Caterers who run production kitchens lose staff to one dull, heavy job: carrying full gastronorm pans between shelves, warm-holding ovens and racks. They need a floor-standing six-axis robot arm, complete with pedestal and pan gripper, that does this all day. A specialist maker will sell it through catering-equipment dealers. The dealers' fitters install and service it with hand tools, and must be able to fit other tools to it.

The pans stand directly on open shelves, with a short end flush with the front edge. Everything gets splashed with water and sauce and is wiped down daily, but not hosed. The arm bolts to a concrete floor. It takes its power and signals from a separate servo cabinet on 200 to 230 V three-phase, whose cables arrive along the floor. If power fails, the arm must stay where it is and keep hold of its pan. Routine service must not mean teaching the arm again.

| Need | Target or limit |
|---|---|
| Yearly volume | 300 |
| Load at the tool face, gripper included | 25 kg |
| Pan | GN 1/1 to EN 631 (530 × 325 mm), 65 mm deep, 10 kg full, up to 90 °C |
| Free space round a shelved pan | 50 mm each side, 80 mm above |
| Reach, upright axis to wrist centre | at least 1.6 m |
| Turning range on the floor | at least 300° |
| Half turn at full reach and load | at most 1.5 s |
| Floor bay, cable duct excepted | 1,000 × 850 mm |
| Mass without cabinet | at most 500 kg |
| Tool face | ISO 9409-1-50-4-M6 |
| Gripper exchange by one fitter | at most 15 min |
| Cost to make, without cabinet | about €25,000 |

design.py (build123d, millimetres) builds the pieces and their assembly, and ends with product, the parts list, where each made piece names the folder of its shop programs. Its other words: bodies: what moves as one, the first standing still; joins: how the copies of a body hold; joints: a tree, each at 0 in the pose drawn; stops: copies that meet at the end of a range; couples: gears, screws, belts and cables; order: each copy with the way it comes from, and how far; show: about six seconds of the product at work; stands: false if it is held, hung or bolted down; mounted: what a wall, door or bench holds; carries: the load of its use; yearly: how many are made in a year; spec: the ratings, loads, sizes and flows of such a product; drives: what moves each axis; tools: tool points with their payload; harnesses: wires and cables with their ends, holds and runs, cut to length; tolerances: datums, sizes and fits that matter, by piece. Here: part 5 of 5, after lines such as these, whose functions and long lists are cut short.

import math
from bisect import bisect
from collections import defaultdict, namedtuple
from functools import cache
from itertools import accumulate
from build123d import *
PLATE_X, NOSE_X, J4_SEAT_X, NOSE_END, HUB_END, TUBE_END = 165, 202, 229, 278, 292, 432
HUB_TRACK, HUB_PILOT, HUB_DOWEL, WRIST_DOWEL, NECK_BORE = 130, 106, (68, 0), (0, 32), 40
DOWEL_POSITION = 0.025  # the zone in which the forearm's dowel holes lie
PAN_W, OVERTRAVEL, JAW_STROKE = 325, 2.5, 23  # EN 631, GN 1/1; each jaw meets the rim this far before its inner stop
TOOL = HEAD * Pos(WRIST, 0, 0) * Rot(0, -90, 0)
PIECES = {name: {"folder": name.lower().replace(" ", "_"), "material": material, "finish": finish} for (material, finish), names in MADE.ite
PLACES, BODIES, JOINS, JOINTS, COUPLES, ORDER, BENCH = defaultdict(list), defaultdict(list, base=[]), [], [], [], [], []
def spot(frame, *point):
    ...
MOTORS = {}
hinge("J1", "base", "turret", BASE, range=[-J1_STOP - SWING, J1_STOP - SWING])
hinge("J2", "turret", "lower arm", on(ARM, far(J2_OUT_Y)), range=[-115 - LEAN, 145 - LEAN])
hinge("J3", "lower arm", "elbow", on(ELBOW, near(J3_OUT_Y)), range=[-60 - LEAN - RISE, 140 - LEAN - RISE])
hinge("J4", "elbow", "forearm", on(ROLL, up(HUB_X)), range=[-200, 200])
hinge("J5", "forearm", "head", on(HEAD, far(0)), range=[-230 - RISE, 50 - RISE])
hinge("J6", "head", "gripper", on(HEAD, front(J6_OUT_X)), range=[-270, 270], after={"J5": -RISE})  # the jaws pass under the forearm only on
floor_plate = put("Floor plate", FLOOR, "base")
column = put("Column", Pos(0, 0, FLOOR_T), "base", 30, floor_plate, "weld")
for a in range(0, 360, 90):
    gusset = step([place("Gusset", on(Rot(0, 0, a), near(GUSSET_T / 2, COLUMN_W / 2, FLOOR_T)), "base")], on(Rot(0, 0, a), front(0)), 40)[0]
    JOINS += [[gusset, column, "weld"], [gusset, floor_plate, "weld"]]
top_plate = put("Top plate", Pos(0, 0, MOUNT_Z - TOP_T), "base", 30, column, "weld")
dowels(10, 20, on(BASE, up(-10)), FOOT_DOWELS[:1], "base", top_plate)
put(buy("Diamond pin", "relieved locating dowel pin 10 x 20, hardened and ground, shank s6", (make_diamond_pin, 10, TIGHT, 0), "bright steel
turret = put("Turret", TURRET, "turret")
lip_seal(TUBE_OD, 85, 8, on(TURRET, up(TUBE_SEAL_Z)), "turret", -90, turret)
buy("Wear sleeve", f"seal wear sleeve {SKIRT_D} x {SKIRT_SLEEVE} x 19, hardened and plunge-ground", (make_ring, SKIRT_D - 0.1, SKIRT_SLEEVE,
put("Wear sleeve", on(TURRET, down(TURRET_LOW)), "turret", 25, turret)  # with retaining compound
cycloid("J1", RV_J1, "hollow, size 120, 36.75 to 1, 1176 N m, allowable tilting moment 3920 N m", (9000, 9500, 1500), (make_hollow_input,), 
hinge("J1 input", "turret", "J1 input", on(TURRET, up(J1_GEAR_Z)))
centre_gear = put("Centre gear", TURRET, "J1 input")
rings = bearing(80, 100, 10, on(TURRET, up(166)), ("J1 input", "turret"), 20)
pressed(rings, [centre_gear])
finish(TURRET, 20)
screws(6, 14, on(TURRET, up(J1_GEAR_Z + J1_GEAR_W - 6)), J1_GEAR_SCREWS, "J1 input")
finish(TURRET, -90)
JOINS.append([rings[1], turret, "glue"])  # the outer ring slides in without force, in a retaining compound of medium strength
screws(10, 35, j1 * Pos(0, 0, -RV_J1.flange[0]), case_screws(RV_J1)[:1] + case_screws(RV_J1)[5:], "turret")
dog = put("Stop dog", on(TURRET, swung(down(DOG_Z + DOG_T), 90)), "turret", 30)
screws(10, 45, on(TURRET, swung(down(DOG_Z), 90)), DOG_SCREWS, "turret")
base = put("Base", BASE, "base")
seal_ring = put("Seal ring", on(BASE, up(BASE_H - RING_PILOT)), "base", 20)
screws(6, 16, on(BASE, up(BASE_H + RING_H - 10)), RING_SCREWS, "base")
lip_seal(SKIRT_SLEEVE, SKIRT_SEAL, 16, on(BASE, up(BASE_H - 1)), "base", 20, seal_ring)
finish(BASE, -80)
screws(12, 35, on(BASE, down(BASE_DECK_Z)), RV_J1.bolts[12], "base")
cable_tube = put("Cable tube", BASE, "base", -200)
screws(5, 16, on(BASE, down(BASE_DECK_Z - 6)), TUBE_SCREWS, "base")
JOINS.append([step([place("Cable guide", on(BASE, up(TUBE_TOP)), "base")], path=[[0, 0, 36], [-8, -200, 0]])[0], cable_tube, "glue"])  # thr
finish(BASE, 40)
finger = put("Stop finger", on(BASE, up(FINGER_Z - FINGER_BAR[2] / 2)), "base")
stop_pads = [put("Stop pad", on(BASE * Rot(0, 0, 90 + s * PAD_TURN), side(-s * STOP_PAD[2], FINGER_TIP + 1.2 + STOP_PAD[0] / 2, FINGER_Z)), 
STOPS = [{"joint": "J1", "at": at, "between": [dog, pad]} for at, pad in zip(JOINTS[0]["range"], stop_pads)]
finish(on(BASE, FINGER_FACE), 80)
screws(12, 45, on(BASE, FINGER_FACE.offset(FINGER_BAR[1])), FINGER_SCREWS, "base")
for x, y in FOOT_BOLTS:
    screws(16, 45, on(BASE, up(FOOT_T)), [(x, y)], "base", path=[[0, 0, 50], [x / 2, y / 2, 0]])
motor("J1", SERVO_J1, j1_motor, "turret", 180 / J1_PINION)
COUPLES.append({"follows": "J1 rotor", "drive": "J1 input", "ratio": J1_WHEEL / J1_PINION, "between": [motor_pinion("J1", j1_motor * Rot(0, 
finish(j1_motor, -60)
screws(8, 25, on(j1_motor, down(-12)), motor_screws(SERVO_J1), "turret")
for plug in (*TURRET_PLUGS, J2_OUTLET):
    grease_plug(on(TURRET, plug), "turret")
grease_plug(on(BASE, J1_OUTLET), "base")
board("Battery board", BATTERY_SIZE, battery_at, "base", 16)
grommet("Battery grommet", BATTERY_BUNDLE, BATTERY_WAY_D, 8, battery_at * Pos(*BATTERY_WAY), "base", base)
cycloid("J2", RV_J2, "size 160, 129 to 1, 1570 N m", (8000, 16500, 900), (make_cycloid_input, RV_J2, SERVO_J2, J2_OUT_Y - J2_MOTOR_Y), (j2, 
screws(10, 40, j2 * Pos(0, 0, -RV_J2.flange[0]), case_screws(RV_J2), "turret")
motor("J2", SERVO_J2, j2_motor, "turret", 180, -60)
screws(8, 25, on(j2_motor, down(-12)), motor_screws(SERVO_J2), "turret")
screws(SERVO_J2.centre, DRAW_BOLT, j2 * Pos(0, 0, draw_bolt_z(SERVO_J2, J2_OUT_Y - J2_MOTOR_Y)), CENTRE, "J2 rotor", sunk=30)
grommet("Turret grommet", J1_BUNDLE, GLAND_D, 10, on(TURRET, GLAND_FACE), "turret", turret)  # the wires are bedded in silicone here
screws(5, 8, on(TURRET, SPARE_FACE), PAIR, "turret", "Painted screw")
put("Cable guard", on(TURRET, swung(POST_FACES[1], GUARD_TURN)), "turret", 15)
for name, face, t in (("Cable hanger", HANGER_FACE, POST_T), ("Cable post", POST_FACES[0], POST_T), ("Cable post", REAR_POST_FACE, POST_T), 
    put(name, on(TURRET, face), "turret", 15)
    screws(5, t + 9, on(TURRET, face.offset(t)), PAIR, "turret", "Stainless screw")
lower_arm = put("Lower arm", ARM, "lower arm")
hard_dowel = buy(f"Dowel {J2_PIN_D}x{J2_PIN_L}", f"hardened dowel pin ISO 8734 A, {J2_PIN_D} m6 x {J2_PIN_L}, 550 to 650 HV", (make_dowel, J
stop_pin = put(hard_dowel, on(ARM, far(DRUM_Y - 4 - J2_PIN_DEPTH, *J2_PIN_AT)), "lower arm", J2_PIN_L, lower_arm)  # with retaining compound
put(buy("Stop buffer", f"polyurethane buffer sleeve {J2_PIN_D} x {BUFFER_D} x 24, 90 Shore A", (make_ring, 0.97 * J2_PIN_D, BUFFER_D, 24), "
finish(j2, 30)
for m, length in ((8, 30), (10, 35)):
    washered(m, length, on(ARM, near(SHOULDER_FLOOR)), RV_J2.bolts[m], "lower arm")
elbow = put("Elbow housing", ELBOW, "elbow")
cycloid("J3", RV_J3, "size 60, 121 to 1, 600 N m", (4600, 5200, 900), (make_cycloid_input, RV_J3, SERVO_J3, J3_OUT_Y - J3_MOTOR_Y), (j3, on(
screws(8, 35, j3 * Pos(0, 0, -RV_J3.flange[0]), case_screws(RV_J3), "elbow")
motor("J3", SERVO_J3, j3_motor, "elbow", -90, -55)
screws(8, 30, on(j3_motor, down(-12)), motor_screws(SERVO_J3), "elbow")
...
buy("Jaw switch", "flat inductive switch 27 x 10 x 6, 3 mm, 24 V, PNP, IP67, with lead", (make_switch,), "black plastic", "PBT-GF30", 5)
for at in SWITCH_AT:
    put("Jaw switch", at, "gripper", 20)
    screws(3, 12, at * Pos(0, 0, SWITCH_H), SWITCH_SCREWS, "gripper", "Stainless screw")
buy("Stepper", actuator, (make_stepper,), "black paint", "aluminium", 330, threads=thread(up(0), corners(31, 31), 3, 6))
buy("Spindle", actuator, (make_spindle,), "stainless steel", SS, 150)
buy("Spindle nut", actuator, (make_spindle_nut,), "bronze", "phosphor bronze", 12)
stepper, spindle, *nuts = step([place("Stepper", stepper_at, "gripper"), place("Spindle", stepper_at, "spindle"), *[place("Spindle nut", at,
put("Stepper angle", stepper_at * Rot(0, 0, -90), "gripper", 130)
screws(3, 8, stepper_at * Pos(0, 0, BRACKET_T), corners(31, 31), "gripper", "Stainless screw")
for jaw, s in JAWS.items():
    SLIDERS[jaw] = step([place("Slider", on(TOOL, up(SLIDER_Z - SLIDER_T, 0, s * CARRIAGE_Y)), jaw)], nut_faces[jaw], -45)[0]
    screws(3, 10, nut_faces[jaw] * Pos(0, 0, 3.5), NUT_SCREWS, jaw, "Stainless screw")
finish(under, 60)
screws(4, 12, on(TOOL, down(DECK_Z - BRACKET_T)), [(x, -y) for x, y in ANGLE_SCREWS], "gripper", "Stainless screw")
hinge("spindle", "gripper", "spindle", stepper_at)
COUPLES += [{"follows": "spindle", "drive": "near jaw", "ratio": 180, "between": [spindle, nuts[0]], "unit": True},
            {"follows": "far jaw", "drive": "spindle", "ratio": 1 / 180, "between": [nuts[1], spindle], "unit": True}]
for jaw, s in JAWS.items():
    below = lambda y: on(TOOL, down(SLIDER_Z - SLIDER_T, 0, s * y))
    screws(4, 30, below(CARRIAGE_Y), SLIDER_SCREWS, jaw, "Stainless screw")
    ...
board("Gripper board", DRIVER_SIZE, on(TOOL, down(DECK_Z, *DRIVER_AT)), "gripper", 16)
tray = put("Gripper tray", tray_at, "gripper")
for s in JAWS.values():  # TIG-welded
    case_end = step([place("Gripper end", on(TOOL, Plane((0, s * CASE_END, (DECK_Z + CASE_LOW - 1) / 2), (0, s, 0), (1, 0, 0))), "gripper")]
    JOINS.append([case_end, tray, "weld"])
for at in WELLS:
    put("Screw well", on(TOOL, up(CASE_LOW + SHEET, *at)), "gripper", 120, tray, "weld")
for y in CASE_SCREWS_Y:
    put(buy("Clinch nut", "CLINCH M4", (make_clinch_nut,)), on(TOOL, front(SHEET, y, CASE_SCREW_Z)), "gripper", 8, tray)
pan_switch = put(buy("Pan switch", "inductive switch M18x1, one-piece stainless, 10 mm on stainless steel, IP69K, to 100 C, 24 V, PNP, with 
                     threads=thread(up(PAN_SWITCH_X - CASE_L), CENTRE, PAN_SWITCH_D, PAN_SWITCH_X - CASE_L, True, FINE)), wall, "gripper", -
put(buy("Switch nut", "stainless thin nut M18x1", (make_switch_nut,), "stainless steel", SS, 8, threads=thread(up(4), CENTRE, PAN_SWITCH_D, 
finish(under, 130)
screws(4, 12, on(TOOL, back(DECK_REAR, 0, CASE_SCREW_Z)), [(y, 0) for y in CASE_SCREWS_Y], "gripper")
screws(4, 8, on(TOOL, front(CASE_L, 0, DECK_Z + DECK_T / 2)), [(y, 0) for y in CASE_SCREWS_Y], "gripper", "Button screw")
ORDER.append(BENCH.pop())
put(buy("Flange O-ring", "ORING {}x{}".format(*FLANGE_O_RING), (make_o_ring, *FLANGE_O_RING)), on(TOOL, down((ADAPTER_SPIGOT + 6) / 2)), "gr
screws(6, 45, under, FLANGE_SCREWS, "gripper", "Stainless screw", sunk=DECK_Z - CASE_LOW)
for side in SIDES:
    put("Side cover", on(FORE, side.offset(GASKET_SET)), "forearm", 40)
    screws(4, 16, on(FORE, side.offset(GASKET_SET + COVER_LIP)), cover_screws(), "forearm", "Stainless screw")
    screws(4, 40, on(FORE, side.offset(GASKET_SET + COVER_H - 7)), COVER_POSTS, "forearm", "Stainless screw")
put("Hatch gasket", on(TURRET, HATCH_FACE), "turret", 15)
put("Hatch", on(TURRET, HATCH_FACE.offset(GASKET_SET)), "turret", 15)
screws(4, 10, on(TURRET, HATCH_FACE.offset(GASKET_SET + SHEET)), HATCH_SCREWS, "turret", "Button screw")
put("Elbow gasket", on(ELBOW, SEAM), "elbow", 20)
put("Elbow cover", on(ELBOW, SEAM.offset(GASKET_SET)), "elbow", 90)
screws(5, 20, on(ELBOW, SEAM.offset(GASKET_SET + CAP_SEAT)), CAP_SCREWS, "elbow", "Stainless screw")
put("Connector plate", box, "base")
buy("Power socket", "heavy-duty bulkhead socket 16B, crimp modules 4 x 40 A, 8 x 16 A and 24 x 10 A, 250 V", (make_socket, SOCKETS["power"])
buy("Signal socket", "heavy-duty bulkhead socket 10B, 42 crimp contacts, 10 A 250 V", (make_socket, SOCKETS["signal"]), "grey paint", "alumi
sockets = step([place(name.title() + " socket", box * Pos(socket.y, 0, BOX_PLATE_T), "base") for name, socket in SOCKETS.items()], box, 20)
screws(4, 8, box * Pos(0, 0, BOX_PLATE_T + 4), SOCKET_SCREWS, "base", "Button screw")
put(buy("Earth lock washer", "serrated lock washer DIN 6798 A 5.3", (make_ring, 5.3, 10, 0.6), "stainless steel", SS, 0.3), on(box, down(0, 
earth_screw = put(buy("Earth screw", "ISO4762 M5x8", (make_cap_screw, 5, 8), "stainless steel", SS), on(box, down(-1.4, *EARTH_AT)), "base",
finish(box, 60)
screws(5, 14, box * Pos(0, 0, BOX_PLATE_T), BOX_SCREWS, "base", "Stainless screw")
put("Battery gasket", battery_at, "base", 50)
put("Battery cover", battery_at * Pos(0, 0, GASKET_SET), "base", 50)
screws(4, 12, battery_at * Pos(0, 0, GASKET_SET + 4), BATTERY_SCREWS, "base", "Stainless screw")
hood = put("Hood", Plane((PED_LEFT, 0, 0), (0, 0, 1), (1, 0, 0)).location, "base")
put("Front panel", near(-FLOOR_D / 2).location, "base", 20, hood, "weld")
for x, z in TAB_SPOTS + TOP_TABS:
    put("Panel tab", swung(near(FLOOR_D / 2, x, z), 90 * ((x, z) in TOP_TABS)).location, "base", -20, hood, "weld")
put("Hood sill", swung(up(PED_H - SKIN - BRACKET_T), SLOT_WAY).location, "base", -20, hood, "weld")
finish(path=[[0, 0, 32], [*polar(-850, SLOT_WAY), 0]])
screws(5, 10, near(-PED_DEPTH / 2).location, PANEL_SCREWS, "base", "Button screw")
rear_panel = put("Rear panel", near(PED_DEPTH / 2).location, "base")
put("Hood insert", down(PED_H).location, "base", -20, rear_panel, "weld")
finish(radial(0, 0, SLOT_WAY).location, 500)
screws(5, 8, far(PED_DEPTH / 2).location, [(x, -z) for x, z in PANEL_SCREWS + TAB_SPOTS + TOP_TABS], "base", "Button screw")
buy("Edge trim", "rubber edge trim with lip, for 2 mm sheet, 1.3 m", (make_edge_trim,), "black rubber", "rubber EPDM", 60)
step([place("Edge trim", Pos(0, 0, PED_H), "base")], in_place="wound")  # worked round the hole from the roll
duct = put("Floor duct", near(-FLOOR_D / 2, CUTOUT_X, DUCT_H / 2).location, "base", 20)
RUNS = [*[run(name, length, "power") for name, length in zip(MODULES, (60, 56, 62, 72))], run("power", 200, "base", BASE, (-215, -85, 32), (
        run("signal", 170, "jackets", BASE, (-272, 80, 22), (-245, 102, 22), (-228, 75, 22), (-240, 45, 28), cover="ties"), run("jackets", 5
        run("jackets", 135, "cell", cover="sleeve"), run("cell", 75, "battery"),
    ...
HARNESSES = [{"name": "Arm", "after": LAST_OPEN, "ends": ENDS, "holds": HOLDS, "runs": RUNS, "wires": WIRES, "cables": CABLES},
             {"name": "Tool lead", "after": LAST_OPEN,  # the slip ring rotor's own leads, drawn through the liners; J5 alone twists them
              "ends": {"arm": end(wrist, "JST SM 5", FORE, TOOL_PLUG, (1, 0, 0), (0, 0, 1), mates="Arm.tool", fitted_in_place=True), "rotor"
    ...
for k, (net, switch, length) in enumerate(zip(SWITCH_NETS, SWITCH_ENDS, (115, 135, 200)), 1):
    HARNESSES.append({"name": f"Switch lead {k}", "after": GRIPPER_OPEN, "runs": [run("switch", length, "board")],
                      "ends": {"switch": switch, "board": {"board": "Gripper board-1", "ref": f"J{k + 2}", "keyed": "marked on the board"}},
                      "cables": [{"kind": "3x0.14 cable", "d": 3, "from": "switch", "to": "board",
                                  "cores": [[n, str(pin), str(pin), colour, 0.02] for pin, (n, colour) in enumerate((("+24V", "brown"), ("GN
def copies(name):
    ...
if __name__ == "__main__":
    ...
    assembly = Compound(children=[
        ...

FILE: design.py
        *copies("Battery grommet"),  # Battery grommet
        *copies("J2 reducer case"),  # J2 reducer case
        *copies("J2 reducer output"),  # J2 reducer output
        *copies("J2 reducer input"),  # J2 reducer input
        *copies("Screw M10x40"),  # Screw M10x40
        *copies("J2 motor"),  # J2 motor
        *copies("J2 motor shaft"),  # J2 motor shaft
        *copies("Screw M8x100"),  # Screw M8x100
        *copies("Turret grommet"),  # Turret grommet
        *copies("Painted screw M5x8"),  # Painted screw M5x8
        *copies("Stainless screw M5x12"),  # Stainless screw M5x12
        *copies("Stainless screw M5x14"),  # Stainless screw M5x14
        *copies("Dowel 20x60"),  # Dowel 20x60
        *copies("Stop buffer"),  # Stop buffer
        *copies("Washer M8"),  # Washer M8
        *copies("Painted screw M8x30"),  # Painted screw M8x30
        *copies("Washer M10"),  # Washer M10
        *copies("Painted screw M10x35"),  # Painted screw M10x35
        *copies("J3 reducer case"),  # J3 reducer case
        *copies("J3 reducer output"),  # J3 reducer output
        *copies("J3 reducer input"),  # J3 reducer input
        *copies("Screw M8x35"),  # Screw M8x35
        *copies("J3 motor"),  # J3 motor
        *copies("J3 motor shaft"),  # J3 motor shaft
        *copies("Screw M8x30"),  # Screw M8x30
        *copies("Screw M6x100"),  # Screw M6x100
        *copies("Breather"),  # Breather
        *copies("Elbow grommet"),  # Elbow grommet
        *copies("Motor lead grommet"),  # Motor lead grommet
        *copies("Grease plug M8"),  # Grease plug M8
        *copies("Button screw M8x16"),  # Button screw M8x16
        *copies("J4 reducer case"),  # J4 reducer case
        *copies("J4 reducer output"),  # J4 reducer output
        *copies("J4 reducer input"),  # J4 reducer input
        *copies("Screw M5x25"),  # Screw M5x25
        *copies("Bearing 120 inner ring"),  # Bearing 120 inner ring
        *copies("Bearing 120 outer ring"),  # Bearing 120 outer ring
        *copies("Lip seal 130"),  # Lip seal 130
        *copies("Painted screw M4x16"),  # Painted screw M4x16
        *copies("Screw M4x12"),  # Screw M4x12
        *copies("Wrist motor"),  # Wrist motor
        *copies("Wrist motor shaft"),  # Wrist motor shaft
        *copies("Set screw M4x6"),  # Set screw M4x6
        *copies("Lip seal 30"),  # Lip seal 30
        *copies("Painted screw M6x110"),  # Painted screw M6x110
        *copies("Screw M5x30"),  # Screw M5x30
        *copies("Dowel 6x16"),  # Dowel 6x16
        *copies("Neck washer"),  # Neck washer
        *copies("Screw M8x40"),  # Screw M8x40
        *copies("Painted screw M6x20"),  # Painted screw M6x20
        *copies("Forearm grommet"),  # Forearm grommet
        *copies("Throat plug"),  # Throat plug
        *copies("Face seal"),  # Face seal
        *copies("J5 reducer case"),  # J5 reducer case
        *copies("J5 reducer output"),  # J5 reducer output
        *copies("J5 reducer input"),  # J5 reducer input
        *copies("Screw M4x18"),  # Screw M4x18
        *copies("Screw M4x16"),  # Screw M4x16
        *copies("J6 reducer case"),  # J6 reducer case
        *copies("J6 reducer output"),  # J6 reducer output
        *copies("J6 reducer input"),  # J6 reducer input
        *copies("Screw M3x10"),  # Screw M3x10
        *copies("Mitre shim"),  # Mitre shim
        *copies("Mitre gear right"),  # Mitre gear right
        *copies("Set screw M4x4"),  # Set screw M4x4
        *copies("Screw M3x25"),  # Screw M3x25
        *copies("Lip seal 63"),  # Lip seal 63
        *copies("Painted screw M4x6"),  # Painted screw M4x6
        *copies("Bearing 10 inner ring"),  # Bearing 10 inner ring
        *copies("Bearing 10 outer ring"),  # Bearing 10 outer ring
        *copies("Lip seal 10"),  # Lip seal 10
        *copies("Slip ring"),  # Slip ring
        *copies("Slip ring rotor"),  # Slip ring rotor
        *copies("Stainless screw M3x6"),  # Stainless screw M3x6
        *copies("Screw M3x16"),  # Screw M3x16
        *copies("Bearing 20 inner ring"),  # Bearing 20 inner ring
        *copies("Bearing 20 outer ring"),  # Bearing 20 outer ring
        *copies("Wave washer"),  # Wave washer
        *copies("Lip seal 20"),  # Lip seal 20
        *copies("Pulley key"),  # Pulley key
        *copies("Mitre gear left"),  # Mitre gear left
        *copies("Lip seal 85"),  # Lip seal 85
        *copies("Bearing 60 inner ring"),  # Bearing 60 inner ring
        *copies("Bearing 60 outer ring"),  # Bearing 60 outer ring
        *copies("Stainless screw M4x16"),  # Stainless screw M4x16
        *copies("Pulley 32T"),  # Pulley 32T
        *copies("Set screw M4x8"),  # Set screw M4x8
        *copies("Pulley 30T"),  # Pulley 30T
        *copies("J5 belt"),  # J5 belt
        *copies("Pulley 34T"),  # Pulley 34T
        *copies("J6 belt"),  # J6 belt
        *copies("Dowel 6x20"),  # Dowel 6x20
        *copies("Diamond pin 6x20"),  # Diamond pin 6x20
        *copies("Deck grommet"),  # Deck grommet
        *copies("Stainless screw M4x20"),  # Stainless screw M4x20
        *copies("Button screw M5x12"),  # Button screw M5x12
        *copies("Rail"),  # Rail
        *copies("Carriage"),  # Carriage
        *copies("Stainless screw M5x16"),  # Stainless screw M5x16
        *copies("Jaw switch"),  # Jaw switch
        *copies("Stainless screw M3x12"),  # Stainless screw M3x12
        *copies("Stepper"),  # Stepper
        *copies("Spindle"),  # Spindle
        *copies("Spindle nut"),  # Spindle nut
        *copies("Stainless screw M3x8"),  # Stainless screw M3x8
        *copies("Stainless screw M3x10"),  # Stainless screw M3x10
        *copies("Stainless screw M4x12"),  # Stainless screw M4x12
        *copies("Stainless screw M4x30"),  # Stainless screw M4x30
        *copies("Dowel 6x30"),  # Dowel 6x30
        *copies("Dowel 6x40"),  # Dowel 6x40
        *copies("Stainless screw M8x40"),  # Stainless screw M8x40
        *copies("Button screw M4x20"),  # Button screw M4x20
        *copies("Clinch nut"),  # Clinch nut
        *copies("Pan switch"),  # Pan switch
        *copies("Switch nut"),  # Switch nut
        *copies("Button screw M4x8"),  # Button screw M4x8
        *copies("Flange O-ring"),  # Flange O-ring
        *copies("Stainless screw M6x45"),  # Stainless screw M6x45
        *copies("Stainless screw M4x40"),  # Stainless screw M4x40
        *copies("Button screw M4x10"),  # Button screw M4x10
        *copies("Stainless screw M5x20"),  # Stainless screw M5x20
        *copies("Power socket"),  # Power socket
        *copies("Signal socket"),  # Signal socket
        *copies("Earth lock washer"),  # Earth lock washer
        *copies("Earth screw"),  # Earth screw
        *copies("Button screw M5x10"),  # Button screw M5x10
        *copies("Button screw M5x8"),  # Button screw M5x8
        *copies("Edge trim"),  # Edge trim
    ])

product = {
    "name": "Kitchen pan-handling robot",
    "yearly": 300,
    "pieces": PIECES,
    "bodies": dict(BODIES),
    "joins": JOINS,
    "joints": JOINTS,
    "stops": STOPS,
    "couples": COUPLES,
    "order": ORDER,
    "harnesses": HARNESSES,
    "tolerances": {name: {"features": [{"at": [*at, z], "position": DOWEL_POSITION} for at, z in holes]}  # reamed after probing the spigot or its seat
                   for name, holes in (("Roll hub", [(HUB_DOWEL, HUB_END - 4)]), ("Forearm tube", [(HUB_DOWEL, HUB_END + 4), (WRIST_DOWEL, TUBE_END - 4)]))},
    # Motor x ratio x 0.8 (cycloidal) or 0.67 (strain wave), three times that at peak, or the reducer's rating if that is less
    # At full reach and load the controller takes 0.7 s on J2 and 0.45 s on J3 to come to speed, and three times as long while J1 swings, for the main bearings of J1 and J4
    "drives": [{"joint": axis, "by": MOTORS[axis][2], "rated": rated, "peak": peak, "speed": speed, "brake": True, **({"with": "J5"} if axis == "J6" else {})}
               for axis, rated, peak, speed in (("J1", 790, 2350, 210), ("J2", 1475, 3900, 210), ("J3", 600, 1500, 265), ("J4", 65, 195, 420), ("J5", 72, 178, 420), ("J6", 33, 73, 720))]
              + [{"joint": "near jaw", "by": [stepper, spindle], "rated": 150, "peak": 180, "speed": 20}],
    "tools": [{"on": tool_flange, "at": spot(TOOL, 0, 0, 0), "payload_kg": 25}],
    "carries": [{"on": ["Jaw ledge-1", "Jaw ledge-2"], "newtons": 100}],
    "stands": False,
    "mounted": [floor_plate, duct],  # by four M20 anchors and by silicone sealant, which are not drawn
    "show": [{"move": {"J2": 50, "J3": 7.9, "J5": -42.1, "near jaw": JAW_STROKE}, "seconds": 1.3},
             {"move": {"J2": 67.9, "J3": 26.7, "J5": -41.2}, "seconds": 0.6},
             {"move": {"J2": 68, "J3": 26, "J5": -42}, "seconds": 0.3},
             {"move": {"near jaw": OVERTRAVEL - 0.2}, "seconds": 1.1},
             {"move": {"J2": 48.5, "J3": 6.3, "J5": -42.2}, "seconds": 0.6},
             {"move": {"J1": -85, "J6": -35}, "seconds": 1.1},
             {"move": {"J4": 40, "J5": -25, "J6": 25}, "seconds": 0.8},
             {"move": {"J1": 0, "J2": 0, "J3": 0, "J4": 0, "J5": 0, "J6": 0, "near jaw": 0}, "seconds": 1.4}],
    "spec": {"grams": 250000 + 160000 + 9000},
}
